Hello,

We are a start-up making training and evaluation equipment for hospital skills labs. We need a tabletop machine that automatically presses a hand resuscitation bag. Our first units must reach users soon, and we expect to need 25 a year. They will run on test lungs, not patients. We are aiming at a middle price: cost matters, but not ahead of safe handling.

We buy the adult bag set. The bag is 212 mm long and 128 mm across when full. Its intake cap is 62 mm across and 10 mm thick, and its patient valve has a luer manometer port and a 40 cmH2O relief valve. At 40 cmH2O, allow for the bag pushing back with 81 N. We want breaths of 200 to 600 mL, 10 to 30 a minute, with inhale-to-exhale ratios from 1:1 to 1:4. It should run for eight hours at a stretch.

An instructor must be able to take the bag out within seconds, without tools, and carry on by hand. One push, reachable from the front, must stop the machine. If power fails, an alarm must sound for at least two minutes. Fingers must not reach the drive, and a brushed hand must not switch the machine off. We want rate, volume, ratio and airway pressure readable together.

It stands on a trolley indoors, next to an oxygen supply. Without bag, mask and tubes it must fit within 550 mm wide, 300 mm deep and 400 mm high, and one person carries it, so please stay under 7 kg. Our 12 V, 8 A adapter has a two-pin GX16 screwed plug.

We will want to repair units ourselves and change details after the first trials.

Regards

---

**What the bag asks for**

The 81 N at 40 cmH2O sizes the drive. The fastest, shortest breath sizes its speed: at 30 a minute and 1:4, only 0.4 s is left to press. Volume depends on how deep I press, and no formula gives me that for a soft bag, so I want plenty of stroke and a calibration on a test lung.

The bag must also come out at once. A press on a gantry would push straight down, but its posts and beam would stand over the bag. Two paddles squeezing from the sides need two moving arms and leave little room for a hand. I choose one lever from the side, with its drive in a tower at the left. The bag lies at the right with nothing fixed above it.

**The lever and what turns it**

The pad sits 240 mm from the pivot, so the lever needs 81 × 0.24 = 19.4 N m. A gearmotor on the pivot would have to carry all of that in its last gear stage. Instead the lever has an 86 mm tail inside the tower, and a screw lifts it. That takes 19.4 / 0.086 = 226 N.

The screw is Tr12 with a 12 mm lead. A 3 mm lead would hold its position, but it needs 1,120 rpm for the same speed, and nobody could swing the arm up by hand. The steep thread, about 19 degrees, runs backward. The price is that nothing holds the arm when power is off.

At an estimated efficiency of 0.62, the screw asks 226 × 0.012 / (2π × 0.62) = 0.7 N m. A 12 V, 36 mm planetary gearmotor of 280 rpm without load gives 0.9 N m rated, or 25 N m at the lever. Unloaded, the lever turns at 37 degrees a second. At full load the motor draws about 2.2 A and loses 3.1 V in its 1.4 ohm winding, so I count on 28 degrees a second.

The carrier travels 40 mm between rubber buffers, with a switch 3 mm before each end. Between the switches the lever swings 23 degrees and the pad moves about 95 mm. At the home switch it stands a few millimetres clear of the full bag.

Two links, one on each side, join the carrier to the forked tail. A single link would load the nut off-centre. A guide rod 27 mm from the screw stops the carrier turning; it feels 0.7 / 0.027 = 26 N. Two 608 bearings hold the screw, and the lower one takes the thrust. The screw's grease is an oxygen-safe PFPE. Bronze bushes usually come soaked in mineral oil, which can catch fire in oxygen, so I buy them without oil and soak them in PFPE oil under vacuum before they are pressed in.

**Keeping the force out of the plastic**

Pressing the bag pulls the pivot upward with 81 + 226 = 307 N. The PVC deck is only 5 mm thick between its rims, so it should not carry that. Under it runs a spine, a folded channel of 3 mm aluminium, 56 mm wide and 410 mm long. It ties drive and pivot together and reaches under the bag, where it is screwed to the deck that carries the cradles. Its bending moment at the pivot is 19.4 N m, about 27 MPa. The frame screws clamp through metal sleeves, so the PVC cannot creep and loosen them.

The pivot stands between two 6 mm aluminium cheeks, each located by two dowels. An 8 mm pin of C45 steel carries two bronze bushes.

The controller limits the motor to 4.9 A. A jammed lever can then make about 44 N m, which is 183 N at the pad and some 510 N at the carrier. The arm then sees 60 × 183 / 81 = 136 MPa and the spine about 61, below their yields of some 275 and 190; pivot, links and joints are still to be worked out. If the controller itself fails, a stall can draw the adapter's 8 A until the resettable fuse trips. That is 0.9 × 8 / 2.8 = 2.6 N m on a coupling rated for 2, so the cut-out listed below must act first or the coupling must be stronger; that needs its own test.

**An arm that comes off by hand**

The arm is 40 × 8 mm aluminium bar. A keyhole slides under one shoulder screw, the tail slips into pockets in the rocker, and a ringed pin locks it. Pull the pin, slide the arm 14 mm toward the bag and lift. At 81 N its weakest section, beside the pin's hole, sees about 60 MPa. The 0.4 mm of play under the screw head costs 0.4 × 263 / 40 = 2.6 mm at the pad, which calibration must take up.

The pad is a smooth printed dome of 90 × 115 mm. Two PVC cradles with rounded edges carry the bag, and a printed fork behind guides its intake cap. All are open at the top.

**Fingers, stopping and alarms**

A yellow acrylic cover encloses the drive. The lever has to pass through its wall, so I shape the rocker there as a 37 mm radius drum about the pivot. A small hood above it leaves a 2 mm gap that stays the same as the lever moves. A rib on the bracket block closes the way in below the hub to a 4 mm gap.

The stop button is in the left end wall, away from the lever. It stands out 20 mm, so that end needs free space. The main switch is on the rear, inside a 12 mm collar.

A 20 × 4 display shows the four values together, with three buttons under it on a sloping front panel. A filtered line from the manometer port feeds the pressure sensor. The buzzer runs from its own 1.5 F store, so it needs no battery. A fuse, a resettable fuse in the motor circuit and the two limit switches protect the drive without the controller's help.

**Making 25 a year**

No mould pays at this number, and the customer wants to change details. Deck, floor, walls and cradles are milled or routed PVC. Eight pockets in the floor save about 0.65 kg. Spine, upright, rear panel and cover are laser-cut, and the metal channels are folded. Bearing blocks, carrier, rocker and cheeks are milled aluminium, with bearing seat and rod hole cut in one set-up. Pad, neck holder and switch guard are printed. Motor, screw, bearings, bushes, display and switches are bought.

**Wiring, building and repair**

Motor and switch leads go down through two grommets in the deck and along clips on the spine. No cable crosses the moving joint. Supply and motor plugs have two and three ways, so a swapped lead closes no circuit.

I cement the base shell first, then bolt on the spine. The drive is built on its upright, lowered in as a unit and screwed from below. Bracket, rocker and links follow, then the cover, floor with board, and rear panel. For repair, two screws release the cover; two more and a set screw free the motor. The board comes down with the floor, once the rear panel is off and the plugs and pressure line are pulled.

**Check against the request**

- Size: met. 478 × 250 × 352 mm, of 550 × 300 × 400, over stop button, pressure line's union and neck holder. The new motor may need a taller tower, for which 48 mm are left.
- Mass: estimated at 5 to 6 kg against 7; to be weighed with the new motor.
- 81 N at the pad: met on paper, 19.4 N m needed and 25 rated; screw efficiency to be tested.
- 200 to 600 mL: to be tested on a test lung.
- Rate and ratio: partly missed. At 20 a minute and 1:2, the full stroke takes about 0.8 s, or 0.9 s with a warm motor, of the 1 s available. At 30 a minute and 1:4, 0.4 s gives only about 47 mm of pad travel, so only small breaths. All 23 degrees in 0.4 s ask for at least 430 rpm at 0.7 N m, about 32 W, and more to make up for starting and stopping: a stronger gearmotor, heavier, with larger fuses and a stop button that can break more than its present 5 A.
- Eight hours' running: to be tested, chiefly nut wear and motor heat.
- Bag out within seconds: no tools needed; the time is to be tested, also with the pad deep in the bag.
- One-push stop: met without a collar, as the button cuts the motor's supply and sits 170 mm behind the front edge; to be tested again with it.
- Alarm for two minutes: estimated at three; to be tested.
- Fingers and drive: met at the tower, whose gaps are 2 to 4 mm, missed at the arm and pad, which move in the open and would press a caught hand too hard. A current cut-out that works without the controller must release a jammed lever at 25 N m, which is 104 N at the pad instead of 183. Whether it rides out a fast start, how much push the spinning motor adds, and what that does to a caught hand are to be tested.
- Accidental switching off: met at the main switch, whose rocker lies 7.6 mm below its collar's rim, missed at the stop button, which stands open so that a hand can strike it; a knock there stops the machine. A collar must fend off a brushing hand, yet stay lower than the head by more than its 4 mm travel and leave fingers room to twist it free; its height is to be found by trial.
- Supply: met for the present motor, with a two-pin GX16 socket and a 4 A fuse on the adapter's 8 A; the new motor's draw must be checked against the adapter and the socket's 7 A.
- Readout: the display has a line for each value; to be tested with the controller's software. Without a flow sensor, volume is only reckoned from the stroke; its error on different test lungs must be measured.
- Next to oxygen: missed, for the sparks of a brushed motor. The motor must be brushless, with a driver to suit and a plug that still can't be swapped with the supply's. The switches' contacts can spark too, and the 608 bearings and the gearbox hold ordinary grease; both are still to be assessed.
- Own repairs and changes: met for drive, arm and electronics, which unscrew, the display once its sealant is cut; open for the base shell, which is cemented and is replaced whole. Either the customer agrees to that or its joints must be screwed.
- Cost: not costed; parts and labour must be priced, new motor included.
- First units soon: not shown; the missing parts' delivery and the open tests must be scheduled.

Three weak spots remain. There is no battery, so after a power failure someone must bag by hand. About 25 N at the pad is estimated to lift the unpowered arm. And if either limit switch fails, a stall at that end pushes the upper bearing block upward, through the buffer or through the screw, and bends the upright's web with 510 × 0.042 = 21 N m. The web's stress must be worked out, and the web stiffened if it yields; then that needs a proof test.

The model below doesn't have these yet, and no unit should go out without them:

- the cut-out for a jammed lever
- the new motor with its driver, plug and fuses
- the stop button's stronger contact and its collar

design.py (build123d, millimetres) builds the pieces and their assembly, and ends with product, the parts list, where each made piece names the folder of its shop programs. Its other words: bodies: what moves as one, the first standing still; joins: how the copies of a body hold; joints: a tree, each at 0 in the pose drawn; stops: copies that meet at the end of a range; loops: pins that close a linkage; couples: gears, screws, belts and cables; followers: pushed along until they touch; cables: drawn only; order: each copy with the way it comes from, and how far; show: about six seconds of the product at work; bends: pressed aside as the other moves; yearly: how many are made in a year; spec: the ratings, loads, sizes and flows of such a product; drives: what moves each axis; tools: tool points with their payload; unit: two parts of one bought reducer or screw. Part 1 of 4:

FILE: design.py
"""Automatic bag resuscitator: a lead screw in the tower rocks one lever, whose pad presses a hand resuscitation bag."""
import math

from build123d import *


def sin(degrees):
    return math.sin(math.radians(degrees))


def cos(degrees):
    return math.cos(math.radians(degrees))


UP = (Align.CENTER, Align.CENTER, Align.MIN)
DOWN = (Align.CENTER, Align.CENTER, Align.MAX)
PITCH = {2: 0.4, 2.5: 0.45, 3: 0.5, 4: 0.7, 5: 0.8, 6: 1}  # ISO coarse threads
CORE = {2: 1.6, 2.5: 2.05, 3: 2.5, 4: 3.3, 5: 4.2, 6: 5}  # tap drills
CLEAR = {3: 3.4, 4: 4.5, 5: 5.5}  # clearance holes
SINK = 2.24  # diameter of an ISO 10642 head, in thread diameters
LEAD_IN = 0.5
DOWEL_D, DOWEL_L, DOWEL_SEAT = 4, 10, 6
PRESS = 0.02  # a seat in aluminium is so much under the ground part that is pressed into it
CLINCH_D, CLINCH_H, CLINCH_HOLE, CLINCH_SHANK = 7.9, 2, 5.4, 0.9  # self-clinching nut M4
WASHER = {2: (2.2, 5, 0.3), 2.5: (2.7, 6, 0.5), 4: (4.3, 9, 0.8), 5: (5.3, 10, 1)}  # ISO 7089: bore, outside, thickness

# Base: x runs from its left end, y = 0 is the plane of the lever
LENGTH = 450
DECK_DEPTH = 130
FOOT_D, FOOT_H = 20, 3
BOARD_T = 10  # white PVC of floor, end walls and cradles
WALL_H = 84
DECK_T = 12
LEAN = 40  # of the front panel, from upright
PANEL_T, REAR_T = 4, 2
FLOOR_TOP = FOOT_H + BOARD_T
DECK_UNDER = FLOOR_TOP + WALL_H
DECK_TOP = DECK_UNDER + DECK_T
BACK = DECK_DEPTH / 2
PANEL_H = WALL_H / cos(LEAN)
FRONT = -BACK - PANEL_H * sin(LEAN)
FLOOR_DEPTH = BACK - REAR_T - FRONT
FLOOR_MID = FRONT + FLOOR_DEPTH / 2
FLOOR_SKIN, FLOOR_POCKET, FLOOR_RIB, FLOOR_GRID = 3, (100, 83), 8, (4, 2)
DECK_SKIN, DECK_FRONT_RIM, DECK_REAR_RIM = 5, 8, 12
DECK_HOLLOW = (LENGTH - 2 * BOARD_T, DECK_DEPTH - DECK_FRONT_RIM - DECK_REAR_RIM)
DECK_HOLLOW_AT = (LENGTH / 2, (DECK_FRONT_RIM - DECK_REAR_RIM) / 2)
POCKET_R = 8
FEET = [(x, y) for x in (25, LENGTH - 25) for y in (FRONT + 45, BACK - 20)]
WALL_X = (BOARD_T / 2, LENGTH - BOARD_T / 2)
FLOOR_SCREW_Y, WALL_DOWEL_Y, REAR_SCREW_H = (-105, 40), (-40, 40), (20, 64)
WALL_THREAD = 11
LINE_D = 5  # green pressure line
LINE_Y, LINE_H = -40, 11  # its union in the right wall
UNION_THREAD, UNION_HEX, UNION_BARB_L, UNION_HOLE, UNION_SEAT = (6, 12), (10, 3), 8, 6.4, 16
GROMMET_HOLE, GROMMET_T, GROMMET_BORE, GROMMET_D, GROMMET_L = 19.1, 3, 15.9, 21, 9  # the harness passes with its board plugs on
GROMMET_SEAT = 25
GROMMETS = [(45, 40), (75, 40)]  # signal leads, motor lead
SLEEVE_BORE, SLEEVE_D, SLEEVE_HOLE = 5.3, 10, 10.2  # spacers that take the frame screws' clamp off the PVC
FRAME_DOWEL_L = 14
P_CLIP_W, P_CLIP_T, P_CLIP_LEGS, P_CLIP_REACH = 10, 1.2, 2.6, 8  # the screw lies so far from the loop's bore
P_CLIP_D, P_CLIP_X, P_CLIP_DROP = 10, (125, 225), 14  # the harness's clips on the spine's rear flange
LEAD_CLIP_D, LEAD_CLIP_Y, LEAD_CLIP_H = 8, 34, 128  # the motor leads' clip on the upright

# Front panel: x as the base, y up the slope from the lower edge
DISPLAY_X, DISPLAY_Y = 345, 74
DISPLAY_BOARD, DISPLAY_HOLES = (98, 60, 1.6), (93, 55)  # 2004 module
DISPLAY_FRAME, DISPLAY_FRAME_R, DISPLAY_VIEW = (96.8, 39.5, 7.6), 0.5, (77, 25.2)
PIN_PITCH, BACKPACK_X, BACKPACK_Y, BACKPACK_PINS_Z, DISPLAY_PLUG_L = 2.54, -19.95, 19.8, -6.95, 14
WINDOW, WINDOW_R = (98, 41), 2  # round corners
POST_D, POST_L, POST_SPIGOT_D, POST_SPIGOT_L = 7, 4, 5, 2.4
POST_PLAY, POST_GLUE, POST_CHAMFER = 0.1, 0.2, 0.3
BUTTON_PITCH, BUTTON_Y = 44, 25
BUTTON_HOLE, BUTTON_BARREL, BUTTON_DEPTH, BUTTON_TRAVEL = 12.2, 12, 16, 1.5
BUTTON_HEAD, BUTTON_CAP = (16, 3), (10, 4)  # diameter, height
BUTTONS = [(DISPLAY_X + k * BUTTON_PITCH, BUTTON_Y) for k in (-1, 0, 1)]
POSTS = [(DISPLAY_X + i * DISPLAY_HOLES[0] / 2, DISPLAY_Y + j * DISPLAY_HOLES[1] / 2) for i in (-1, 1) for j in (-1, 1)]

# Rear panel
REAR_LAP, REAR_GAP, REAR_SCREW_HOLE = 9, 0.5, 3.8
REAR_RIM_X = [LENGTH / 2 + k * (FLOOR_POCKET[0] + FLOOR_RIB) for k in (-1, 1)]  # screws into the deck, and into two ribs of the floor
REAR_SCREWS = [(x, h) for x in WALL_X for h in REAR_SCREW_H] + [(x, h) for x in REAR_RIM_X for h in (-BOARD_T / 2, WALL_H + REAR_LAP / 2)]
INLET_X, FUSE_X, SWITCH_X = 85, 120, 180
REAR_ROW_H = 36  # above the floor's top
INLET_HOLE, FUSE_HOLE, SWITCH_HOLE = 16.4, 12.4, 20
INLET_THREAD, INLET_FLANGE, INLET_BORE, INLET_BACK = (16, 11.5), (19, 2.5), 13.2, 7.5  # GX16 socket
INLET_PIN_X, INLET_PIN_END, INLET_NUT = 3.8, -12, (18, 2)
SWITCH_POLE_X, SWITCH_TAG_Y = 3.6, 3.5
VENT_X, VENT_PITCH, VENTS, VENT = 280, 10, 11, (40, 3)
SWITCH_TIP = 10
GUARD_BORE, GUARD_WALL, GUARD_H, GUARD_EDGE = 28, 3, 12, 0.8  # a collar round the main switch, whose rocker stands 4.4 high
GUARD_SCREW_X, GUARD_LUG = 24, (14, 6)  # width, thickness

# Stop button: in the left wall, where a hand strikes it from the front, away from lever and main switch
STOP_Y, STOP_H = 35, 30  # above the floor's top
STOP_HOLE, STOP_SEAT, STOP_PANEL = 16.2, 22, 3  # the wall is sunk to the thickness that the button clamps
STOP_THREAD, STOP_COLLAR, STOP_HEAD, STOP_NUT = (16, 9.5), (20, 5), (30, 14), (20, 4)  # diameter, length
STOP_RISE, STOP_TRAVEL, STOP_STEM_D, STOP_DEPTH = 27, 4, 13, 28
STOP_BLOCK, STOP_TAG, STOP_TAG_Y = (8.5, 17.8), (2.8, 0.5, 6), 6.5

# Tower cover: heights named _H stand on the deck
TOWER_X, TOWER_W, TOWER_H = 57, 110, 243
TOWER_DEPTH, TOWER_T = 126, 3
TOWER_SLOT = (50, 119.5)  # lets the cover drop over the lever's tail
HOOD_H, HOOD_W, HOOD_REACH = 124, 46, 5  # over the slot, between the cheeks; its edge stays 2 mm off the rocker's drum
HOOD_TAB, HOOD_PLAY = 30, 0.2
TOWER_SCREW_X, TOWER_SCREW_H, TOWER_SCREW_HOLE = 32, (25, 115), 5

# Bracket and lever
PIVOT_X, PIVOT_H, PIVOT_D = 143, 95, 8
PIVOT_OUT = 45  # the pin stands out in front
PIVOT_PLAY, PIVOT_SEAT, PIVOT_STUD, PIVOT_CHAMFER = 0.03, 3.5, (5, 11), 0.6
PIVOT_KEY, PIVOT_KEY_PILOT = (4, 4.5), (4.1, 6)  # hexagon socket and its pilot hole: size, depth
CHEEK_W, CHEEK_H = 57, 144
CHEEK_SCREW_PITCH, CHEEK_SCREW_H = 13, 15
CHEEK_T, CHEEK_DOWEL_X, CHEEK_DOWEL_IN = 6, 21, 3  # two blind dowels take each cheek's share of the pivot's pull
CHEEK_SLOT = (5, 4.02)  # the dowel on the bag's side sits in a level slot, which takes up the pitch's scatter and still bears the pull
BLOCK_H, BLOCK_RIB, BLOCK_R, FINGER_GAP = 24, 8, 11, 4
BLOCK_BOLT_X, BOLT_Y = 21, 10
ROCKER_W, ROCKER_SEAT, ROCKER_HUB_R, ROCKER_EYE_R = 44, 24, 14, 7
FORK_GAP, FORK_ROOT, FORK_R = 30, 40, 6
DRUM_R, DRUM_FACE, DRUM_EDGE_R, DRUM_ROOT_R = 37, -10, 2, 9  # round about the pivot, so that the gap at the tower never opens
PIVOT_BUSH, PIVOT_FLANGE = (8, 12, 12), (16, 2)  # bore, outside, length; flange
END_PLAY, LINK_PLAY = 0.2, 0.5
CHEEK_GAP = ROCKER_W + 2 * (PIVOT_FLANGE[1] + END_PLAY)
TAIL = PIVOT_X - TOWER_X
ARM_RISE, ARM_T = 15, 8  # the arm's underside above the pivot, its thickness
ARM_W, ARM_EDGE_R = 40, 1.5
# The arm comes off without a tool: pull the ring of its pin, slide its tail out of the drum, and lift its keyhole off the shoulder screw
ARM_SCREW_X, ARM_TAIL, ARM_SLIDE, KEYHOLE_D, KEYHOLE_W = 17, 23, 14, 13.6, 8.2
ARM_LAND_W, ARM_LAND_T, ARM_PLAY = 15, 7.5, 0.4  # the bar is faced to this under the screw's head, and left bare of powder
ARM_SHOULDER, ARM_HEAD, ARM_STUD = (8, 10), (13, 5.5), (6, 11)  # ISO 7379: diameter, length
ARM_PIN_AT, ARM_PIN, ARM_PIN_HOLE, ARM_PIN_RELIEF = (12, 13), (5, 20), 5.2, 7  # detent pin: diameter, grip
TAIL_PLAY, TAIL_POCKET_R, TAIL_LEAD_IN = 0.8, 3.5, (2, 30)  # over the unfaced bar, in the drum's pockets; lead-in: length, angle
KEY_W, KEY_PLAY, NOTCH_R, NOTCH_FLARE = 10, 0.4, 3.5, 2  # the web between the pockets keys the arm's forked tail
PLUNGER, PLUNGER_COLLAR, PLUNGER_BALL = (6, 7), (6.5, 1), 5
PLUNGERS, PLUNGER_SEAT_D = [(-17, k * 12.5) for k in (-1, 1)], 6.7
REACH = 240
PAD_W, PAD_L, PAD_T, PAD_R = 90, 115, 25, 70  # the patch that a hand covers on the bag
PAD_RIM_R, PAD_CHAMFER, PAD_SCREW_X = 7, 1.5, 12
INSERT_D, INSERT_L = 5, 8
POSE = 6

# Spine and upright, bent channels
SHEET_T, BEND_R = 3, 4
SPINE_W, SPINE_FLANGE, SPINE_X, SPINE_L = 56, 22, 20, 410
UPRIGHT_W, UPRIGHT_FLANGE, UPRIGHT_H, UPRIGHT_X = 119, 30, 140, 12
UPRIGHT_Y = TOWER_DEPTH / 2 - TOWER_T - UPRIGHT_W / 2  # its rear flange lies on the cover's rear wall
UPRIGHT_WINDOW, UPRIGHT_WINDOW_AT = (96, 20), (-30, 70)
WEB = UPRIGHT_X + SHEET_T - TOWER_X  # the web's face, from the screw's axis
WEB_SCREW_Y = 9
DOWEL_SLOT = (5.5, 4.1)

# Drive
SCREW_D, SCREW_LEAD, SCREW_STARTS = 12, 12, 6  # a lead angle of 19 degrees runs backward freely; the core leaves shoulders for the 8 mm journals
BEARING = (8, 22, 7)  # 608-2RS
BEARING_SEAT, BEARING_SHOULDER = 21.99, 18  # M7
HOUSING_T, THRUST_W, THRUST_NOSE, HOUSING_W = 12, 36, 25, 28
THRUST_BOLT_X = 18
THREAD_L = 72
TOP_JOURNAL_L, SHAFT_FLAT = 25, 7
ROD_D, ROD_X, ROD_L = 8, -27, 92
ROD_SEAT = ROD_L - HOUSING_T - THREAD_L + 0.5
ROD_BUSH = (8, 12, 16)
NUT_BARREL, NUT_FLANGE, NUT_PCD, NUT_SPIGOT = 16, (32, 4), 25, 3  # a spigot at each end carries a buffer
CARRIER_T, CARRIER_L, CARRIER_NOSE_W, CARRIER_R, CAM_RAMP = 16, 32, 20, 6, 2.5
CARRIER_NOSE = WEB + 1.5
BUFFER_D, BUFFER_BORE, BUFFER_L = 28, 15.5, 6  # 90 Shore A, round the screw; a stalled motor squeezes them by about 0.5
CARRIER_ENDS = (HOUSING_T + BUFFER_L + NUT_FLANGE[1] + CARRIER_T / 2, HOUSING_T + THREAD_L - BUFFER_L - CARRIER_T / 2)  # its middle, on the buffers
LINK_L, LINK_W, LINK_BUSH = 43, 16, (6, 10, 6)
LINK_PIN_D, LINK_PIN_PRESS, LINK_PIN_PLAY, LINK_PIN_COLLAR, LINK_PIN_END = 6, 0.03, 0.04, (9, 1), 1.5
LINK_PIN_SEAT, LINK_PIN_CHAMFER = (ROCKER_W - FORK_GAP) / 2, 0.4
CLIP = (5, 11, 0.7)  # DIN 6799: groove, outside, thickness
CLIP_GROOVE_W = 0.8
MOTOR_H, MOTOR_PLATE_T, MOTOR_PLATE_W = 132, 8, 40
MOTOR_D, MOTOR_GEAR_L, MOTOR_CAN_L, MOTOR_ENCODER_L = 36, 33, 57, 14
MOTOR_BOSS, MOTOR_PCD, MOTOR_THREAD_L, MOTOR_SHAFT = (22, 2.5), 28, 7, (8, 20)
MOTOR_RPM, MOTOR_NM, SCREW_EFFICIENCY = 280, 0.9, 0.62  # speed without load, rated torque; the screw greased
MOTOR_AMPS, MOTOR_PEAK_AMPS, MOTOR_OHMS = 2.8, 4.9, 1.4  # rated, the controller's limit, the winding
ADAPTER_AMPS = 8  # the outside adapter feeds a stalled motor until the resettable fuse trips
COUPLING_D, COUPLING_L, COUPLING_H, COUPLING_SCREW = 20, 25, 98, 5.5
SET_SCREW_H = (COUPLING_SCREW, COUPLING_L - COUPLING_SCREW)
LIMIT_CASE, LIMIT_HOLES, LIMIT_HINGE = (19.8, 10.2, 6.4), 9.5, (-8.6, 7.6)
LIMIT_PRESSED = 14.2  # the roller above the holes: it switches at 14.8 and bottoms at 14
LIMIT_Y, LIMIT_EARLY = CARRIER_NOSE_W / 2 + LIMIT_PRESSED, 3  # each trips so far before the carrier meets its buffer
LIMIT_SLOT = (4.4, 3)  # lets each switch be set 1.2 toward the cam or away from it
LIMIT_H = (CARRIER_ENDS[0] + LIMIT_EARLY, CARRIER_ENDS[1] - LIMIT_EARLY)
WEB_ROWS_H = (HOUSING_T / 2, HOUSING_T * 1.5 + THREAD_L, MOTOR_H - MOTOR_PLATE_T / 2)

# Cradles
BAG_X = 388
CRADLE_W, CRADLE_H, CRADLE_TAPER = 122, 24, 2
CRADLE_HORN_R, CRADLE_EDGE_R = 3.5, 3
CRADLE_Y, CRADLE_WEB, CRADLE_FLAT, CRADLE_R, CRADLE_SCREW_X = 35, 6, 20, 70, 46
SPINE_SCREWS = [(BAG_X + k * 25, 0) for k in (-1, 1)]
DECK_BOLTS = [(x + i * dx, j * BOLT_Y) for x, dx in ((TOWER_X, THRUST_BOLT_X), (PIVOT_X, BLOCK_BOLT_X)) for i in (-1, 1) for j in (-1, 1)]
FRAME_DOWELS = [(x + i * dx, 0) for x, dx in ((TOWER_X, THRUST_BOLT_X), (PIVOT_X, BLOCK_BOLT_X)) for i in (-1, 1)]
CRADLE_SCREWS = [(BAG_X + i * CRADLE_SCREW_X, j * CRADLE_Y) for i in (-1, 1) for j in (-1, 1)]

NECK_H, VALVE_Y, PORT_ANGLE = 48, -150, 20
BAG_ENDS, NECK_D = (-112, 100), 34
BAG_WALL, NECK_BORE, INTAKE_D, INTAKE_BORE = 3, 26, 58, 50
INTAKE_CAP = (62, 10)  # diameter, length
# Sections of the bag: y, half width, bottom, widest line, top, fullness below and above (2 is an ellipse)
BAG_BELLY = [(0, 70, 6, 71, 86, 2.6, 3), (14, 70, 6, 71, 88, 2.6, 3), (28, 70, 6, 71, 95, 2.6, 3),
             (40, 69, 6, 69, 102, 2.6, 3), (52, 66, 4, 64, 105, 2.6, 3), (63, 62, 2, 59, 107, 2.6, 3)]
BAG_FRONT = [(-102, 15, 33, 48, 63, 2, 2), (-100, 19, 29.5, 48.3, 67, 2, 2), (-96, 26, 23, 49, 75, 2, 2), (-89, 37, 15, 50, 88, 2.1, 2.2),
             (-81, 48, 8, 52, 100, 2.2, 2.5), (-72, 57, 3, 56, 107, 2.5, 2.9)]
BAG_REAR = [(72, 54, 4, 54, 102, 2.4, 2.7), (80, 45, 9, 52, 94, 2.2, 2.4), (87, 35, 15, 49, 84, 2, 2.1),
            (91, 29.7, 19, 48.2, 78, 2, 2), (93, 27, 21, 48, 75, 2, 2)]
DENT_R, DENT_RIM, DENT_SLOPE = PAD_R + 2, PAD_W / 2 + 2, 1.3  # the hollow round the pad
PORT_D, PORT_BORE, PORT_END = 22, 15, 46  # ISO 5356-1 patient port, 22 mm male and 15 mm female
VALVE_CUP_D, VALVE_RIM_D, VALVE_LID_D, VALVE_LID_Z, VALVE_SEAT_Z = 30, 43, 48, (9.5, 22), 14
VALVE_TUBE_D, INLET_D, RELIEF_Y = 18, 23, 25
MASK_SOCKET_D, MASK_SOCKET_Z, MASK_RIM_Z, MASK_WALL = 26, 32, 80, 1.5
MASK_DOME = [(57, 15, 19, 15), (60, 19, 26, 21), (66, 27, 33, 28), (73, 33, 38, 32), (MASK_RIM_Z, 43, 42, 34)]  # z, nose, chin, half width
CUSHION, CUSHION_R = (46, 43, 34), (6.5, 10.5)  # its centre line: nose, chin, half width; its radius at nose and chin
SENSE_PORT_Z, SENSE_PORT_L, SENSE_PORT_RISE = 27, 24, 15  # the valve's manometer port rises, so that water runs back
LUER_D, LUER_L = 4, 7  # ISO 80369-7 slip cone, drawn straight
FILTER_D, FILTER_Z, FILTER_L = 20, (9, 14), 23
HOOK_Z, HOOK_REACH = 50, 27
NIPPLE_D, NIPPLE_DROP, NIPPLE_END, OXYGEN_D = 6, 17, 126, 6
OXYGEN_PATH = [(0, 128, NECK_H - NIPPLE_DROP), (0, 160, NECK_H - NIPPLE_DROP), (6, 165, -48), (70, 136, -64), (169, 120, -92)]  # from the deck under the bag
OXYGEN_BEND_R, FUNNEL_STOP = 24, 16

# Neck holder, behind the bag: the intake's cap rides in its groove, 70 high when the bag is full and lower as it is pressed
HOLDER_LOW_H, HOLDER_H, HOLDER_WALL, HOLDER_PLAY = 40, 92, 5, 0.4
HOLDER_GROOVE_W, HOLDER_PORTS_W, HOLDER_LIPS, HOLDER_MOUTH = 64.4, 44, (5, 4), (2, 6)  # front and rear lip; lead-in: wide, deep
HOLDER_STEM_W, HOLDER_DROP, HOLDER_FLANGE = 16, 32, (64, 6)
HOLDER_SCREWS = [(k * 23, -22) for k in (-1, 1)]  # from the bag's middle and the deck's top

# Controller board
PCB, PCB_Y = (116, 88, 1.6), 8
PCB_X = (LENGTH + FLOOR_POCKET[0] + FLOOR_RIB) / 2
PCB_HOLES = [(i * (FLOOR_POCKET[0] + FLOOR_RIB) / 2, j * 35) for i in (-1, 1) for j in (-1, 1)]  # over two ribs of the floor
PCB_HOLE_D, PCB_R, STANDOFF_L, STANDOFF_STUD = 3.2, 3, 8, 6
PCB_TOP = FLOOR_TOP + STANDOFF_L + PCB[2]
SUPPLY_SOCKET = {"J1": (-51, 24)}
MOTOR_SOCKET = {"J2": (-33, 38)}  # three ways, the middle one idle: a swapped supply or motor lead closes no circuit
WIDE_SOCKETS = {"J3": (0, 32), "J6": (2, -32)}  # encoder, display
NARROW_SOCKETS = {"J4": (14, 32), "J5": (25, 32), "J7": (17, -32), "J8": (28, -32), "J9": (39, -32)}  # home, full press, three buttons
ALARM_SOCKET = {"J10": (-13, 38)}  # the main switch's second pole
TWO_WAY_SOCKETS = NARROW_SOCKETS | ALARM_SOCKET
VH2, VH3, XH4, XH2 = (8.2, 8.4, 9, 16), (12.2, 8.4, 9, 16), (12.4, 5.8, 7, 10), (7.4, 5.8, 7, 10)  # JST: length, width, socket height, plugged height
VH_PITCH, VH_PIN_HOLE = 3.96, 1.7
SENSOR_AT, SENSOR_H = (50, -14), 10


def tapped(d, depth):
    """A blind thread and its deeper tap drill, at the current places."""
    Cylinder(d / 2, depth, align=DOWN, mode=Mode.SUBTRACT)
    Cylinder(CORE[d] / 2, depth + 3 * PITCH[d], align=DOWN, mode=Mode.SUBTRACT)


def on(origin, normal):
    """A place whose z points along the normal."""
    return Plane(origin=origin, z_dir=normal).location


def countersunk(d):
    """Clearance holes with seats for ISO 10642 heads, at the current places."""
    CounterSinkHole(CLEAR[d] / 2, SINK * d / 2, counter_sink_angle=90)


def seat(d, depth=None):
    """Bores with a lead-in, at the current places."""
    CounterSinkHole(d / 2, d / 2 + LEAD_IN, depth, counter_sink_angle=90)


def mouth(d):
    """The lead-in at the far end of a bore, at the current places."""
    Cone(d / 2, d / 2 + LEAD_IN, LEAD_IN, align=DOWN, mode=Mode.SUBTRACT)


# ---------------------------------------------------------------- base

FLOOR_THREADS = [((x, BACK - REAR_T, BOARD_T / 2), (0, 1, 0)) for x in REAR_RIM_X]
DECK_THREADS = [((x, BACK - REAR_T, REAR_LAP / 2), (0, 1, 0)) for x in REAR_RIM_X]
STANDOFF_MOUTH = 3.5


def make_floor():
    with BuildPart() as floor:
        with Locations((LENGTH / 2, FLOOR_MID)):
            Box(LENGTH, FLOOR_DEPTH, BOARD_T, align=UP)
        with BuildSketch(Plane.XY.offset(FLOOR_SKIN)):
            with Locations((LENGTH / 2, FLOOR_MID)), GridLocations(FLOOR_POCKET[0] + FLOOR_RIB, FLOOR_POCKET[1] + FLOOR_RIB, *FLOOR_GRID):
                RectangleRounded(*FLOOR_POCKET, POCKET_R)
        extrude(amount=BOARD_T, mode=Mode.SUBTRACT)
        with Locations(*[on((x, y, 0), (0, 0, -1)) for x in WALL_X for y in FLOOR_SCREW_Y]):
            countersunk(3)
        with Locations(*[on(*hole) for hole in FLOOR_THREADS]):
            tapped(3, WALL_THREAD)
        with Locations((PCB_X, PCB_Y, BOARD_T)), Locations(*PCB_HOLES):
            CounterSinkHole(3 / 2, STANDOFF_MOUTH / 2, counter_sink_angle=90)  # M3 for the board's standoffs
    return floor.part


def make_deck():
    with BuildPart() as deck:
        with Locations((LENGTH / 2, 0)):
            Box(LENGTH, DECK_DEPTH, DECK_T, align=UP)
        with BuildSketch():
            with Locations(DECK_HOLLOW_AT):
                RectangleRounded(*DECK_HOLLOW, POCKET_R)
        extrude(amount=DECK_T - DECK_SKIN, mode=Mode.SUBTRACT)
        with Locations((LENGTH / 2, BACK)):
            Box(LENGTH, 2 * REAR_T, REAR_LAP, align=UP, mode=Mode.SUBTRACT)  # rebate for the rear panel
        with Locations(*[on(*hole) for hole in DECK_THREADS]):
            Hole(3 / 2, DECK_REAR_RIM - REAR_T)  # M3
        with Locations(*GROMMETS):
            Cylinder(GROMMET_SEAT / 2, DECK_T - GROMMET_T, align=UP, mode=Mode.SUBTRACT)
            Hole(GROMMET_HOLE / 2)
        with Locations(*[(x, y) for x in WALL_X for y in WALL_DOWEL_Y]):
            Cylinder(DOWEL_D / 2, DOWEL_SEAT, align=UP, mode=Mode.SUBTRACT)
        with Locations(*DECK_BOLTS):
            Hole(SLEEVE_HOLE / 2)
        with Locations(*CRADLE_SCREWS, *FRAME_DOWELS):
            Hole(CLEAR[4] / 2)
        with Locations(*[(x, y, DECK_T) for x, y in SPINE_SCREWS]):
            countersunk(4)
    return deck.part


WALL_OUTLINE = [(FRONT + PANEL_T / cos(LEAN), 0), (BACK - REAR_T, 0), (BACK - REAR_T, WALL_H), (-BACK + PANEL_T / cos(LEAN), WALL_H)]
WALL_THREADS = [((y, 0, BOARD_T / 2), (0, -1, 0)) for y in FLOOR_SCREW_Y] + [((BACK - REAR_T, h, BOARD_T / 2), (1, 0, 0)) for h in REAR_SCREW_H]
WALL_DOWELS = [((y, WALL_H, BOARD_T / 2), (0, 1, 0)) for y in WALL_DOWEL_Y]


def wall_blank():
    with BuildPart() as wall:
        with BuildSketch():
            Polygon(*WALL_OUTLINE, align=None)
        extrude(amount=BOARD_T)
        with Locations(*[on(*hole) for hole in WALL_THREADS]):
            tapped(3, WALL_THREAD)
        with Locations(*[on(*hole) for hole in WALL_DOWELS]):
            Hole(DOWEL_D / 2, DOWEL_SEAT)
    return wall.part


def make_left_wall():
    """Its outer face is z = 0."""
    blank = wall_blank()
    with BuildPart() as wall:
        add(blank)
        with Locations(on((STOP_Y, STOP_H, 0), (0, 0, -1))):
            CounterBoreHole(STOP_HOLE / 2, STOP_SEAT / 2, BOARD_T - STOP_PANEL)
    return wall.part


def make_right_wall():
    blank = wall_blank()
    with BuildPart() as wall:
        add(blank)
        with Locations((LINE_Y, LINE_H, BOARD_T)):
            CounterBoreHole(UNION_HOLE / 2, UNION_SEAT / 2, UNION_HEX[1])  # the union lies flush, with room for a socket
    return wall.part


PANEL_SECTION = [(0, 0), (PANEL_T * sin(LEAN) / cos(LEAN), -PANEL_T), (PANEL_H + PANEL_T * sin(LEAN) / cos(LEAN), -PANEL_T), (PANEL_H, 0)]


def make_front_panel():
    """Its face is z = 0; both long edges are bevelled to lie on floor and deck."""
    with BuildPart() as panel:
        with BuildSketch(Plane.YZ):
            Polygon(*PANEL_SECTION, align=None)
        extrude(amount=LENGTH)
        with BuildSketch():
            with Locations((DISPLAY_X, DISPLAY_Y)):
                RectangleRounded(*WINDOW, WINDOW_R)
        extrude(amount=-PANEL_T, mode=Mode.SUBTRACT)
        with Locations(*BUTTONS):
            Hole(BUTTON_HOLE / 2)
        with Locations(*[(x, y, -PANEL_T) for x, y in POSTS]):
            Cylinder(POST_SPIGOT_D / 2, POST_SPIGOT_L, align=UP, mode=Mode.SUBTRACT)
    return panel.part


def make_display_seal():
    """A bead of sealant that shuts the gap between the display's frame and the window"""
    with BuildPart() as seal:
        with BuildSketch():
            RectangleRounded(*WINDOW, WINDOW_R)
            RectangleRounded(*DISPLAY_FRAME[:2], DISPLAY_FRAME_R, mode=Mode.SUBTRACT)
        extrude(amount=DISPLAY_FRAME[2] - POST_L)
    return seal.part


def make_display_post():
    with BuildPart() as post:
        Cylinder((POST_SPIGOT_D - POST_PLAY) / 2, POST_SPIGOT_L - POST_GLUE, align=UP)
        chamfer(post.edges().sort_by(Axis.Z)[-1], POST_CHAMFER)
        Cylinder(POST_D / 2, POST_L, align=DOWN)
        Hole(2.5 / 2)  # M2.5
    return post.part


REAR_HOLES = [(INLET_X, INLET_HOLE), (FUSE_X, FUSE_HOLE), (SWITCH_X, SWITCH_HOLE)]
HOLDER_NUTS = [(BAG_X + x, WALL_H + DECK_T + h) for x, h in HOLDER_SCREWS]
GUARD_NUTS = [(SWITCH_X + k * GUARD_SCREW_X, REAR_ROW_H) for k in (-1, 1)]

with BuildSketch() as rear_blank:
    with Locations((0, REAR_GAP - BOARD_T)):
        Rectangle(LENGTH, BOARD_T + WALL_H + REAR_LAP - 2 * REAR_GAP, align=(Align.MIN, Align.MIN))
    with Locations((VENT_X, WALL_H / 2)), GridLocations(VENT_PITCH, 0, VENTS, 1):
        SlotOverall(*VENT, rotation=90, mode=Mode.SUBTRACT)
    for x, d in REAR_HOLES:
        with Locations((x, REAR_ROW_H)):
            Circle(d / 2, mode=Mode.SUBTRACT)
    with Locations(*REAR_SCREWS):
        Circle(REAR_SCREW_HOLE / 2, mode=Mode.SUBTRACT)


def make_rear_panel():
    """Metal, and screwed on all four sides, so that it bears the neck holder and a pull on the plug."""
    with BuildPart() as panel:
        extrude(rear_blank.sketch, REAR_T)
        with Locations(*HOLDER_NUTS, *GUARD_NUTS):
            Hole(CLINCH_HOLE / 2)
    return panel.part


def make_switch_guard():
    """A hand or an edge stops on its rim; only a fingertip reaches the rocker."""
    with BuildPart() as guard:
        with BuildSketch():
            SlotCenterToCenter(2 * GUARD_SCREW_X, GUARD_LUG[0])
        extrude(amount=GUARD_LUG[1])
        Cylinder(GUARD_BORE / 2 + GUARD_WALL, GUARD_H, align=UP)
        Hole(GUARD_BORE / 2)
        chamfer(guard.edges().group_by(Axis.Z)[-1], GUARD_EDGE)
        with GridLocations(2 * GUARD_SCREW_X, 0, 2, 1):
            Hole(CLEAR[4] / 2)
    return guard.part


def channel(width, flange, length):
    """A channel along y, its web on z = 0 and its flanges up."""
    with BuildPart() as part:
        with BuildSketch(Plane.XZ) as section:
            Rectangle(width, flange, align=(Align.CENTER, Align.MIN))
            fillet(section.vertices().group_by(Axis.Y)[0], BEND_R + SHEET_T)
            with Locations((0, SHEET_T)):
                RectangleRounded(width - 2 * SHEET_T, 2 * flange, BEND_R, align=(Align.CENTER, Align.MIN), mode=Mode.SUBTRACT)
        extrude(amount=-length)
    return part.part


SPINE_NUTS = [(SPINE_W / 2, x - SPINE_X, P_CLIP_DROP) for x in P_CLIP_X]
SPINE_HOLES = [(y, x - SPINE_X, CLEAR[5]) for x, y in DECK_BOLTS] + [(y, x - SPINE_X, CLEAR[4]) for x, y in SPINE_SCREWS]
SPINE_DOWELS = [(y, x - SPINE_X) for x, y in FRAME_DOWELS]


def make_spine():
    """Ties drive, pivot and cradles together under the deck; four dowels keep drive and pivot in line."""
    blank = channel(SPINE_W, SPINE_FLANGE, SPINE_L)
    with BuildPart() as spine:
        add(blank)
        for x, y, d in SPINE_HOLES:
            with Locations((x, y)):
                Hole(d / 2)
        with Locations(*SPINE_DOWELS):
            Hole(DOWEL_D / 2)
        with Locations(*[on(p, (1, 0, 0)) for p in SPINE_NUTS]):
            Hole(CLINCH_HOLE / 2, SHEET_T)
    return spine.part


# ---------------------------------------------------------------- tower cover

def tower_sheet(width, height):
    with BuildPart() as sheet:
        Box(width, height, TOWER_T, align=(Align.CENTER, Align.MIN, Align.MIN))
    return sheet.part


def make_tower_front():
    return tower_sheet(TOWER_W, TOWER_H)


def make_tower_back():
    blank = tower_sheet(TOWER_W, TOWER_H)
    with BuildPart() as wall:
        add(blank)
        with Locations(*[(TOWER_SCREW_X - TOWER_X, h) for h in TOWER_SCREW_H]):
            Hole(TOWER_SCREW_HOLE / 2)
    return wall.part


def make_tower_left():
    return tower_sheet(TOWER_DEPTH - 2 * TOWER_T, TOWER_H)


def make_tower_right():
    blank = make_tower_left()
    with BuildPart() as wall:
        add(blank)
        with BuildSketch():
            RectangleRounded(TOWER_SLOT[0], 2 * TOWER_SLOT[1], TOWER_T)
            with Locations((0, HOOD_H)):
                Rectangle(HOOD_TAB + HOOD_PLAY, TOWER_T + HOOD_PLAY, align=(Align.CENTER, Align.MIN))
        extrude(amount=TOWER_T, mode=Mode.SUBTRACT)
    return wall.part


def make_slot_hood():
    """Fills the wedge between the tower's wall and the rocker's drum; its tab is cemented into the wall."""
    with BuildPart() as hood:
        with BuildSketch() as outline:
            Rectangle(HOOD_REACH, HOOD_W, align=(Align.MIN, Align.CENTER))
            fillet(outline.vertices().group_by(Axis.X)[-1], 1)
            Rectangle(TOWER_T, HOOD_TAB, align=(Align.MAX, Align.CENTER))
        extrude(amount=TOWER_T)
    return hood.part


def make_tower_cap():
    return tower_sheet(TOWER_W - 2 * TOWER_T, TOWER_DEPTH - 2 * TOWER_T)


# ---------------------------------------------------------------- drive

UPRIGHT_HOLES = [(k * WEB_SCREW_Y - UPRIGHT_Y, h) for h in WEB_ROWS_H for k in (-1, 1)]
UPRIGHT_DOWEL = (-UPRIGHT_Y, WEB_ROWS_H[0])
LIMIT_SCREWS = [(LIMIT_Y - UPRIGHT_Y, h + k * LIMIT_HOLES / 2) for h in LIMIT_H for k in (-1, 1)]
LEAD_CLIP_NUT = (LEAD_CLIP_Y - UPRIGHT_Y, LEAD_CLIP_H)
COVER_NUTS = [(UPRIGHT_W / 2, h, TOWER_SCREW_X - UPRIGHT_X) for h in TOWER_SCREW_H]

with BuildSketch() as web_openings:
    with Locations(UPRIGHT_WINDOW_AT):
        SlotOverall(*UPRIGHT_WINDOW, rotation=90)
    with Locations((-UPRIGHT_Y, WEB_ROWS_H[1])):
        SlotOverall(*DOWEL_SLOT, rotation=90)  # the bearing block settles on its bearing before it is screwed tight
    with Locations((-UPRIGHT_Y, UPRIGHT_H)):
        SlotCenterToCenter(2 * (UPRIGHT_H - WEB_ROWS_H[2]) + 1, DOWEL_SLOT[1], rotation=90)  # the motor lifts out with its plate
    with Locations(*UPRIGHT_HOLES):
        Circle(CLEAR[4] / 2)
    with Locations(*LIMIT_SCREWS):
        SlotOverall(*LIMIT_SLOT)


def make_upright():
    blank = channel(UPRIGHT_W, UPRIGHT_FLANGE, UPRIGHT_H)
    with BuildPart() as upright:
        add(blank)
        extrude(web_openings.sketch, SHEET_T, mode=Mode.SUBTRACT)
        with Locations(UPRIGHT_DOWEL):
            Hole(DOWEL_D / 2)
        with Locations(LEAD_CLIP_NUT):
            Hole(CLINCH_HOLE / 2)
        with Locations(*[on(p, (1, 0, 0)) for p in COVER_NUTS]):
            Hole(CLINCH_HOLE / 2, SHEET_T)
    return upright.part


WEB_THREAD = 10


def web_holes(thickness):
    """Two M4 threads and a dowel hole in the end that lies on the upright."""
    with Locations(*[on((WEB, k * WEB_SCREW_Y, thickness / 2), (-1, 0, 0)) for k in (-1, 1)]):
        tapped(4, WEB_THREAD)
    with Locations(on((WEB, 0, thickness / 2), (-1, 0, 0))):
        seat(DOWEL_D - PRESS, DOWEL_SEAT)


def foot_dowels(x):
    """The seats of the two dowels by which a block stands on the spine."""
    with Locations(*[on((k * x, 0, 0), (0, 0, -1)) for k in (-1, 1)]):
        seat(DOWEL_D - PRESS, DOWEL_SEAT)


def bearing_seat():
    """Its shoulder meets the outer ring only."""
    with Locations((0, 0, HOUSING_T)):
        seat(BEARING_SEAT, BEARING[2])
        Hole(BEARING_SHOULDER / 2)


def shelf_outline(width, nose, radius):
    """From the upright's web to a rounded nose beyond the screw's axis."""
    with BuildSketch() as outline:
        with Locations((WEB, 0)):
            Rectangle(nose - WEB, width, align=(Align.MIN, Align.CENTER))
        fillet(outline.vertices().group_by(Axis.X)[-1], radius)
    return outline.sketch


THRUST_OUTLINE = shelf_outline(THRUST_W, THRUST_NOSE, 5)
HOUSING_OUTLINE = shelf_outline(HOUSING_W, HOUSING_W / 2, 12)
MOTOR_PLATE_OUTLINE = shelf_outline(MOTOR_PLATE_W, MOTOR_PLATE_W / 2, 12)


def make_thrust_block():
    with BuildPart() as block:
        extrude(THRUST_OUTLINE, HOUSING_T)
        bearing_seat()
        with Locations((ROD_X, 0, HOUSING_T)):
            seat(ROD_D - PRESS)
        web_holes(HOUSING_T)
        with GridLocations(2 * THRUST_BOLT_X, 2 * BOLT_Y, 2, 2):
            Hole(5 / 2)  # M5
        foot_dowels(THRUST_BOLT_X)
    return block.part


def make_bearing_block():
    with BuildPart() as block:
        extrude(HOUSING_OUTLINE, HOUSING_T)
        bearing_seat()
        with Locations((ROD_X, 0, HOUSING_T)):
            seat(ROD_D, ROD_SEAT)  # blind, so that it shuts the guide rod in
            Hole((ROD_D - 0.2) / 2, ROD_SEAT + 0.5)
        web_holes(HOUSING_T)
    return block.part


MOTOR_SCREWS = [(MOTOR_PCD / 2 * cos(a), MOTOR_PCD / 2 * sin(a)) for a in range(45, 360, 90)]
MOTOR_PILOT, MOTOR_SCREW_HOLE = MOTOR_BOSS[0] + 0.1, 3.2


def make_motor_plate():
    with BuildPart() as plate:
        extrude(MOTOR_PLATE_OUTLINE, MOTOR_PLATE_T)
        with Locations((0, 0, MOTOR_PLATE_T)):
            seat(MOTOR_PILOT)
        with Locations(*MOTOR_SCREWS):
            Hole(MOTOR_SCREW_HOLE / 2)
        web_holes(MOTOR_PLATE_T)
    return plate.part


with BuildSketch() as carrier_outline:
    RectangleRounded(CARRIER_L, ROCKER_W, CARRIER_R)
    Rectangle(-CARRIER_NOSE, CARRIER_NOSE_W, align=(Align.MAX, Align.CENTER))
    fillet([v for v in carrier_outline.vertices() if abs(v.X + CARRIER_L / 2) < 0.01 and abs(v.Y) < CARRIER_NOSE_W / 2 + 0.01], CARRIER_R - 1)
NUT_SCREWS = [(NUT_PCD / 2 * cos(a), NUT_PCD / 2 * sin(a)) for a in range(45, 360, 90)]
NUT_PILOT = NUT_BARREL + 0.2


def make_carrier():
    """Rides on the nut; the ramps of its nose work the limit switches."""
    with BuildPart() as carrier:
        extrude(carrier_outline.sketch, CARRIER_T / 2, both=True)
        chamfer(carrier.edges().group_by(Axis.Z)[0] + carrier.edges().group_by(Axis.Z)[-1], CAM_RAMP)
        with Locations((0, 0, CARRIER_T / 2)):
            Hole(NUT_PILOT / 2)
            with Locations(*NUT_SCREWS):
                countersunk(3)
            with Locations((ROD_X, 0)):
                seat(ROD_BUSH[1])
        with Locations(on((0, 0, -CARRIER_T / 2), (0, 0, -1))):
            mouth(NUT_PILOT)
        with Locations(*[on((0, k * ROCKER_W / 2, 0), (0, k, 0)) for k in (-1, 1)]):
            seat(LINK_PIN_D, LINK_PIN_SEAT + 1)
    return carrier.part


def make_link():
    with BuildPart() as link:
        with BuildSketch():
            SlotCenterPoint((LINK_L / 2, 0), (0, 0), LINK_W)
        extrude(amount=LINK_BUSH[2])
        with Locations((0, 0, LINK_BUSH[2]), (LINK_L, 0, LINK_BUSH[2])):
            seat(LINK_BUSH[1])
    return link.part


LINK_PIN_GROOVE = LINK_PIN_COLLAR[1] + LINK_BUSH[2] + LINK_PLAY
LINK_PIN_TOP = LINK_PIN_GROOVE + CLIP_GROOVE_W + LINK_PIN_END


def make_link_pin():
    """Pressed in below z = 0; above it a collar, the link's journal and the clip's groove."""
    with BuildPart() as pin:
        Cylinder((LINK_PIN_D + LINK_PIN_PRESS) / 2, LINK_PIN_SEAT, align=DOWN)
        Cylinder((LINK_PIN_D - LINK_PIN_PLAY) / 2, LINK_PIN_TOP, align=UP)
        chamfer(pin.edges().group_by(Axis.Z)[0] + pin.edges().group_by(Axis.Z)[-1], LINK_PIN_CHAMFER)
        Cylinder(LINK_PIN_COLLAR[0] / 2, LINK_PIN_COLLAR[1], align=UP)
        with BuildSketch(Plane.XY.offset(LINK_PIN_GROOVE)):
            Circle(LINK_PIN_D)
            Circle(CLIP[0] / 2, mode=Mode.SUBTRACT)
        extrude(amount=CLIP_GROOVE_W, mode=Mode.SUBTRACT)
    return pin.part


def sleeve(bore, outside, length):
    with BuildPart() as part:
        Cylinder(outside / 2, length, align=UP)
        Hole(bore / 2)
    return part.part


def make_buffer():
    return sleeve(BUFFER_BORE, BUFFER_D, BUFFER_L)


# ---------------------------------------------------------------- bracket and lever

CHEEK_SCREWS = [k * CHEEK_SCREW_PITCH for k in (-1, 0, 1)]
CHEEK_DOWELS = [k * CHEEK_DOWEL_X for k in (-1, 1)]
FRONT_SLOT_X, REAR_SLOT_X = CHEEK_DOWEL_X, -CHEEK_DOWEL_X  # the cheeks face each other
CHEEK_DOWEL_SEAT, BLOCK_DOWEL_SEAT = CHEEK_DOWEL_IN + 0.5, DOWEL_L - CHEEK_DOWEL_IN + 0.5
BLOCK_BOLTS = [(i * BLOCK_BOLT_X, j * BOLT_Y, 0) for i in (-1, 1) for j in (-1, 1)]
BLOCK_THREAD, CHEEK_THREAD = 14, 11

with BuildSketch() as block_outline:
    Rectangle(CHEEK_W, BLOCK_H, align=(Align.CENTER, Align.MIN))
    Rectangle(BLOCK_RIB, PIVOT_H - ROCKER_HUB_R - FINGER_GAP, align=(Align.CENTER, Align.MIN))
    fillet(block_outline.vertices().group_by(Axis.Y)[1].sort_by(Axis.X)[1:3], BLOCK_R)


def make_bracket_block():
    """Its rib rises to the lever's hub, and keeps fingers from the tail and the screw."""
    with BuildPart() as block:
        extrude(Plane.XZ * block_outline.sketch, CHEEK_GAP / 2, both=True)
        with Locations(*[on(p, (0, 0, -1)) for p in BLOCK_BOLTS]):
            tapped(5, BLOCK_THREAD)
        with Locations(*[on((x, k * CHEEK_GAP / 2, CHEEK_SCREW_H), (0, k, 0)) for k in (-1, 1) for x in CHEEK_SCREWS]):
            tapped(3, CHEEK_THREAD)
        with Locations(*[on((x, k * CHEEK_GAP / 2, CHEEK_SCREW_H), (0, k, 0)) for k in (-1, 1) for x in CHEEK_DOWELS]):
            seat(DOWEL_D - PRESS, BLOCK_DOWEL_SEAT)
        foot_dowels(BLOCK_BOLT_X)
    return block.part


with BuildSketch() as cheek_outline:
    Rectangle(CHEEK_W, CHEEK_H - CHEEK_W / 2, align=(Align.CENTER, Align.MIN))
    with Locations((0, CHEEK_H - CHEEK_W / 2)):
        Circle(CHEEK_W / 2)


def reamed_blind(d, depth):
    """A reamed seat and the deeper hole that is drilled for it, at the current places."""
    seat(d, depth)
    Hole((d - 0.2) / 2, depth + 0.5)


def cheek_slot(x):
    with BuildSketch() as slot:
        with Locations((x, CHEEK_SCREW_H)):
            SlotOverall(*CHEEK_SLOT)
    return slot.sketch


def cheek_blank(slot_x):
    """Its inner face is z = 0. One dowel locates it; the other, in a slot, keeps it from turning."""
    slot = cheek_slot(slot_x)
    with BuildPart() as cheek:
        extrude(cheek_outline.sketch, CHEEK_T)
        with Locations(*[(x, CHEEK_SCREW_H, CHEEK_T) for x in CHEEK_SCREWS]):
            countersunk(3)
        extrude(slot, CHEEK_DOWEL_SEAT, mode=Mode.SUBTRACT)
        chamfer(cheek.edges(Select.LAST).group_by(Axis.Z)[0], LEAD_IN)
        with Locations(on((-slot_x, CHEEK_SCREW_H, 0), (0, 0, -1))):
            reamed_blind(DOWEL_D, CHEEK_DOWEL_SEAT)
    return cheek.part


def make_front_cheek():
    blank = cheek_blank(FRONT_SLOT_X)
    with BuildPart() as cheek:
        add(blank)
        with Locations((0, PIVOT_H, CHEEK_T)):
            seat(PIVOT_D)
    return cheek.part


def make_rear_cheek():
    blank = cheek_blank(REAR_SLOT_X)
    with BuildPart() as cheek:
        add(blank)
        with Locations(on((0, PIVOT_H, 0), (0, 0, -1))):
            seat(PIVOT_D, PIVOT_SEAT)
            Hole(CLEAR[5] / 2)
    return cheek.part


PIVOT_GRIP = PIVOT_SEAT + CHEEK_GAP + CHEEK_T
PIVOT_L = PIVOT_GRIP + PIVOT_OUT
PIVOT_RELIEF = (3.8, 2)  # diameter and width of the thread's run-out


def make_pivot_pin():
    """Its shoulder, at z = 0, is drawn into the rear cheek by a locknut, while a key holds its front end."""
    with BuildPart() as pin:
        Cylinder((PIVOT_D - PIVOT_PLAY) / 2, PIVOT_L, align=UP)
        with Locations((0, 0, -PIVOT_RELIEF[1])):
            Cylinder(PIVOT_STUD[0] / 2, PIVOT_STUD[1] - PIVOT_RELIEF[1], align=DOWN)
        chamfer(pin.edges().group_by(Axis.Z)[0] + pin.edges().group_by(Axis.Z)[-1], PIVOT_CHAMFER)
        Cylinder(PIVOT_RELIEF[0] / 2, PIVOT_RELIEF[1], align=DOWN)
        with Locations((0, 0, PIVOT_L)):
            Hole(PIVOT_KEY_PILOT[0] / 2, PIVOT_KEY_PILOT[1])
        with BuildSketch(Plane.XY.offset(PIVOT_L)):
            RegularPolygon(PIVOT_KEY[0] / 2, 6, major_radius=False)
        extrude(amount=-PIVOT_KEY[1], mode=Mode.SUBTRACT)
    return pin.part


with BuildSketch() as drum_outline:
    Circle(DRUM_R)
    with Locations((DRUM_FACE, 0)):
        Rectangle(DRUM_R, DRUM_R, align=(Align.MAX, Align.MIN), mode=Mode.INTERSECT)

with BuildSketch() as rocker_outline:
    Polygon((ROCKER_SEAT, -ROCKER_HUB_R), (ROCKER_SEAT, ARM_RISE), (-ROCKER_SEAT, ARM_RISE), (-TAIL - ROCKER_EYE_R, ROCKER_EYE_R),
            (-TAIL - ROCKER_EYE_R, -ROCKER_EYE_R), (-ROCKER_SEAT / 2, -ROCKER_HUB_R), align=None)
    fillet(rocker_outline.vertices().group_by(Axis.X)[0], ROCKER_EYE_R)
    fillet(rocker_outline.vertices().group_by(Axis.Y)[0], ROCKER_HUB_R)
    add(drum_outline.sketch)
    fillet(rocker_outline.vertices().group_by(Axis.Y)[-1], DRUM_EDGE_R)
    fillet(rocker_outline.vertices().sort_by_distance((-DRUM_R, ARM_RISE))[0], DRUM_ROOT_R)

TAIL_ROOF = ARM_RISE + ARM_T + TAIL_PLAY
with BuildSketch() as tail_pocket:
    deepest, ramp = -ARM_TAIL - TAIL_POCKET_R - 0.5, DRUM_FACE - TAIL_LEAD_IN[0]
    Polygon((0, ARM_RISE), (0, TAIL_ROOF - ramp * sin(TAIL_LEAD_IN[1]) / cos(TAIL_LEAD_IN[1])), (ramp, TAIL_ROOF), (deepest, TAIL_ROOF), (deepest, ARM_RISE), align=None)
    fillet(tail_pocket.vertices().group_by(Axis.X)[0], TAIL_POCKET_R)
TAIL_POCKET_DEPTH = (ROCKER_W - KEY_W) / 2
ARM_SCREW_SEAT = ARM_SHOULDER[1] - ARM_LAND_T - ARM_PLAY
ARM_SCREW_SEAT_D, ARM_THREAD = ARM_SHOULDER[0] + 0.1, 15
ARM_PIN_CATCH = ARM_RISE + ARM_T - ARM_PIN[1]  # the step behind which the pin's ball springs out


def make_rocker():
    """The lever's hub, the drum that shuts the tower's slot and takes the arm's tail, and the fork that reaches round the screw's upper bearing."""
    with BuildPart() as rocker:
        extrude(Plane.XZ * rocker_outline.sketch, ROCKER_W / 2, both=True)
        with BuildSketch():
            with Locations((-FORK_ROOT, 0)):
                RectangleRounded(TAIL, FORK_GAP, FORK_R, align=(Align.MAX, Align.CENTER))
        extrude(amount=ROCKER_W, both=True, mode=Mode.SUBTRACT)
        for x, d in ((0, PIVOT_BUSH[1]), (-TAIL, LINK_PIN_D)):
            with Locations(*[on((x, k * ROCKER_W / 2, 0), (0, k, 0)) for k in (-1, 1)]):
                seat(d)
        for k in (-1, 1):
            extrude(Plane.XZ.offset(k * KEY_W / 2) * tail_pocket.sketch, TAIL_POCKET_DEPTH, (0, -k, 0), mode=Mode.SUBTRACT)
        with Locations((ARM_SCREW_X, 0, ARM_RISE)):
            tapped(ARM_STUD[0], ARM_THREAD)
            Hole(ARM_SCREW_SEAT_D / 2, ARM_SCREW_SEAT)
        with Locations((*ARM_PIN_AT, ARM_RISE)):
            seat(ARM_PIN_HOLE)
        with Locations((*ARM_PIN_AT, ARM_PIN_CATCH)):
            Cylinder(ARM_PIN_RELIEF / 2, ARM_PIN_CATCH + ROCKER_HUB_R, align=DOWN, mode=Mode.SUBTRACT)
            Cone(ARM_PIN_RELIEF / 2, 0, 0.3 * ARM_PIN_RELIEF, align=UP, mode=Mode.SUBTRACT)  # the drill's point is the ball's ramp
    return rocker.part


ARM_TIP = REACH + PAD_SCREW_X
KEYHOLE = (ARM_SCREW_X - ARM_SLIDE, 0)
KEYHOLE_MOUTH = ARM_T - ARM_LAND_T + LEAD_IN  # the eye's chamfer leads the screw's head onto the land
ARM_EYE_D = 6  # the pin bears only on its tail side; the keyhole's end stops the arm the other way
ARM_EYE_AT = (ARM_PIN_AT[0] + (ARM_EYE_D - ARM_PIN_HOLE) / 2, ARM_PIN_AT[1])

with BuildSketch() as keyhole_slot:
    SlotCenterPoint((ARM_SCREW_X - ARM_SLIDE / 2, 0), KEYHOLE, KEYHOLE_W)

with BuildSketch() as arm_land:
    SlotCenterPoint((ARM_SCREW_X - ARM_SLIDE / 2, 0), KEYHOLE, ARM_LAND_W)

with BuildSketch() as tail_notch:
    flank, end, run_out = (KEY_W + KEY_PLAY) / 2, DRUM_FACE + NOTCH_R, 2 * NOTCH_R
    Polygon((end, 0), (end, flank), (NOTCH_FLARE - ARM_TAIL, flank), (-ARM_TAIL - run_out, flank + NOTCH_FLARE + run_out), (-ARM_TAIL - run_out, 0), align=None)
    mirror(about=Plane.XZ)
    fillet(tail_notch.vertices().group_by(Axis.X)[-1], NOTCH_R)


def make_arm():
    """The bag's push lifts it against the screw's head and presses its tail onto the rocker; two plungers keep the tail there between breaths."""
    with BuildPart() as arm:
        with BuildSketch(Plane.YZ.offset(-ARM_TAIL)):
            RectangleRounded(ARM_W, ARM_T, ARM_EDGE_R, align=(Align.CENTER, Align.MIN))
        extrude(amount=ARM_TAIL + ARM_TIP + ARM_W / 2)
        with BuildSketch():
            with Locations((ARM_TIP, 0)):
                Rectangle(ARM_W, ARM_W, align=(Align.MIN, Align.CENTER))
                Circle(ARM_W / 2, mode=Mode.SUBTRACT)
        extrude(amount=ARM_T, mode=Mode.SUBTRACT)
        extrude(tail_notch.sketch, ARM_T, (0, 0, 1), mode=Mode.SUBTRACT)
        extrude(keyhole_slot.sketch, ARM_T, mode=Mode.SUBTRACT)
        extrude(Plane.XY.offset(ARM_LAND_T) * arm_land.sketch, ARM_T, mode=Mode.SUBTRACT)
        with Locations((*KEYHOLE, ARM_T)):
            CounterSinkHole(KEYHOLE_D / 2, KEYHOLE_D / 2 + KEYHOLE_MOUTH, counter_sink_angle=90)
        with Locations(*[(x, y, ARM_T) for x, y in PLUNGERS]):
            CounterBoreHole((PLUNGER[0] - PRESS) / 2, PLUNGER_SEAT_D / 2, PLUNGER_COLLAR[1])
        with Locations((*ARM_EYE_AT, ARM_T)):
            seat(ARM_EYE_D)
        with Locations((REACH, 0, ARM_T)), GridLocations(2 * PAD_SCREW_X, 0, 2, 1):
            countersunk(4)
    return arm.part


PAD_FLAT = PAD_L - PAD_W


def make_pad():
    """A long, smooth dome with no edge that could cut the bag."""
    with BuildSketch(Plane.XZ) as profile:
        with Locations((0, PAD_R - PAD_T)):
            Circle(PAD_R)
        Rectangle(PAD_W / 2, PAD_T + 1, align=(Align.MIN, Align.MAX), mode=Mode.INTERSECT)
        lower, upper = profile.vertices().group_by(Axis.X)[-1].sort_by(Axis.Y)
        fillet(lower, PAD_RIM_R)
        chamfer(profile.vertices().sort_by_distance(upper)[0], PAD_CHAMFER)
    with BuildPart() as pad:
        revolve(Location((0, PAD_FLAT / 2, 0)) * profile.sketch, Axis((0, PAD_FLAT / 2, 0), (0, 0, 1)), 180)
        extrude(pad.faces().filter_by(Plane.XZ), PAD_FLAT / 2, (0, -1, 0))
        mirror(about=Plane.XZ)
        with GridLocations(2 * PAD_SCREW_X, 0, 2, 1):
            Hole(INSERT_D / 2, INSERT_L + 1.5)
    return pad.part


with BuildSketch() as cradle_outline:
    Trapezoid(CRADLE_W, 2 * CRADLE_H, 90 - math.degrees(math.atan(CRADLE_TAPER / CRADLE_H)), align=(Align.CENTER, Align.MIN))
    with Locations((0, CRADLE_WEB + CRADLE_R)):
        SlotCenterToCenter(CRADLE_FLAT, 2 * CRADLE_R, mode=Mode.SUBTRACT)
    fillet(cradle_outline.vertices().group_by(Axis.Y)[-1], CRADLE_HORN_R)
CRADLE_THREADS = [((k * CRADLE_SCREW_X, 0, BOARD_T / 2), (0, -1, 0)) for k in (-1, 1)]
CRADLE_THREAD = 10.5


def make_cradle():
    """Its horns and all edges but those of its foot are round, so that nothing cuts the bag."""
    with BuildPart() as cradle:
        extrude(cradle_outline.sketch, BOARD_T)
        fillet([edge for face in cradle.faces().filter_by(Plane.XY) for edge in face.edges() if edge.center().Y > 1], CRADLE_EDGE_R)
        with Locations(*[on(*hole) for hole in CRADLE_THREADS]):
            tapped(4, CRADLE_THREAD)
    return cradle.part


HOLDER_GROOVE = (BAG_ENDS[1] - HOLDER_PLAY, BAG_ENDS[1] + INTAKE_CAP[1] + HOLDER_PLAY)
HOLDER_FACES = (HOLDER_GROOVE[0] - HOLDER_LIPS[0], HOLDER_GROOVE[1] + HOLDER_LIPS[1])


def fork_slot(width):
    """Open at the top, with a lead-in."""
    flare, deep = HOLDER_MOUTH
    with BuildSketch() as slot:
        with Locations((0, HOLDER_LOW_H)):
            Circle(width / 2)
        Polygon((0, HOLDER_LOW_H), (width / 2, HOLDER_LOW_H), (width / 2, HOLDER_H - deep), (width / 2 + flare, HOLDER_H), (0, HOLDER_H), align=None)
        mirror(about=Plane.YZ)
    return slot.sketch
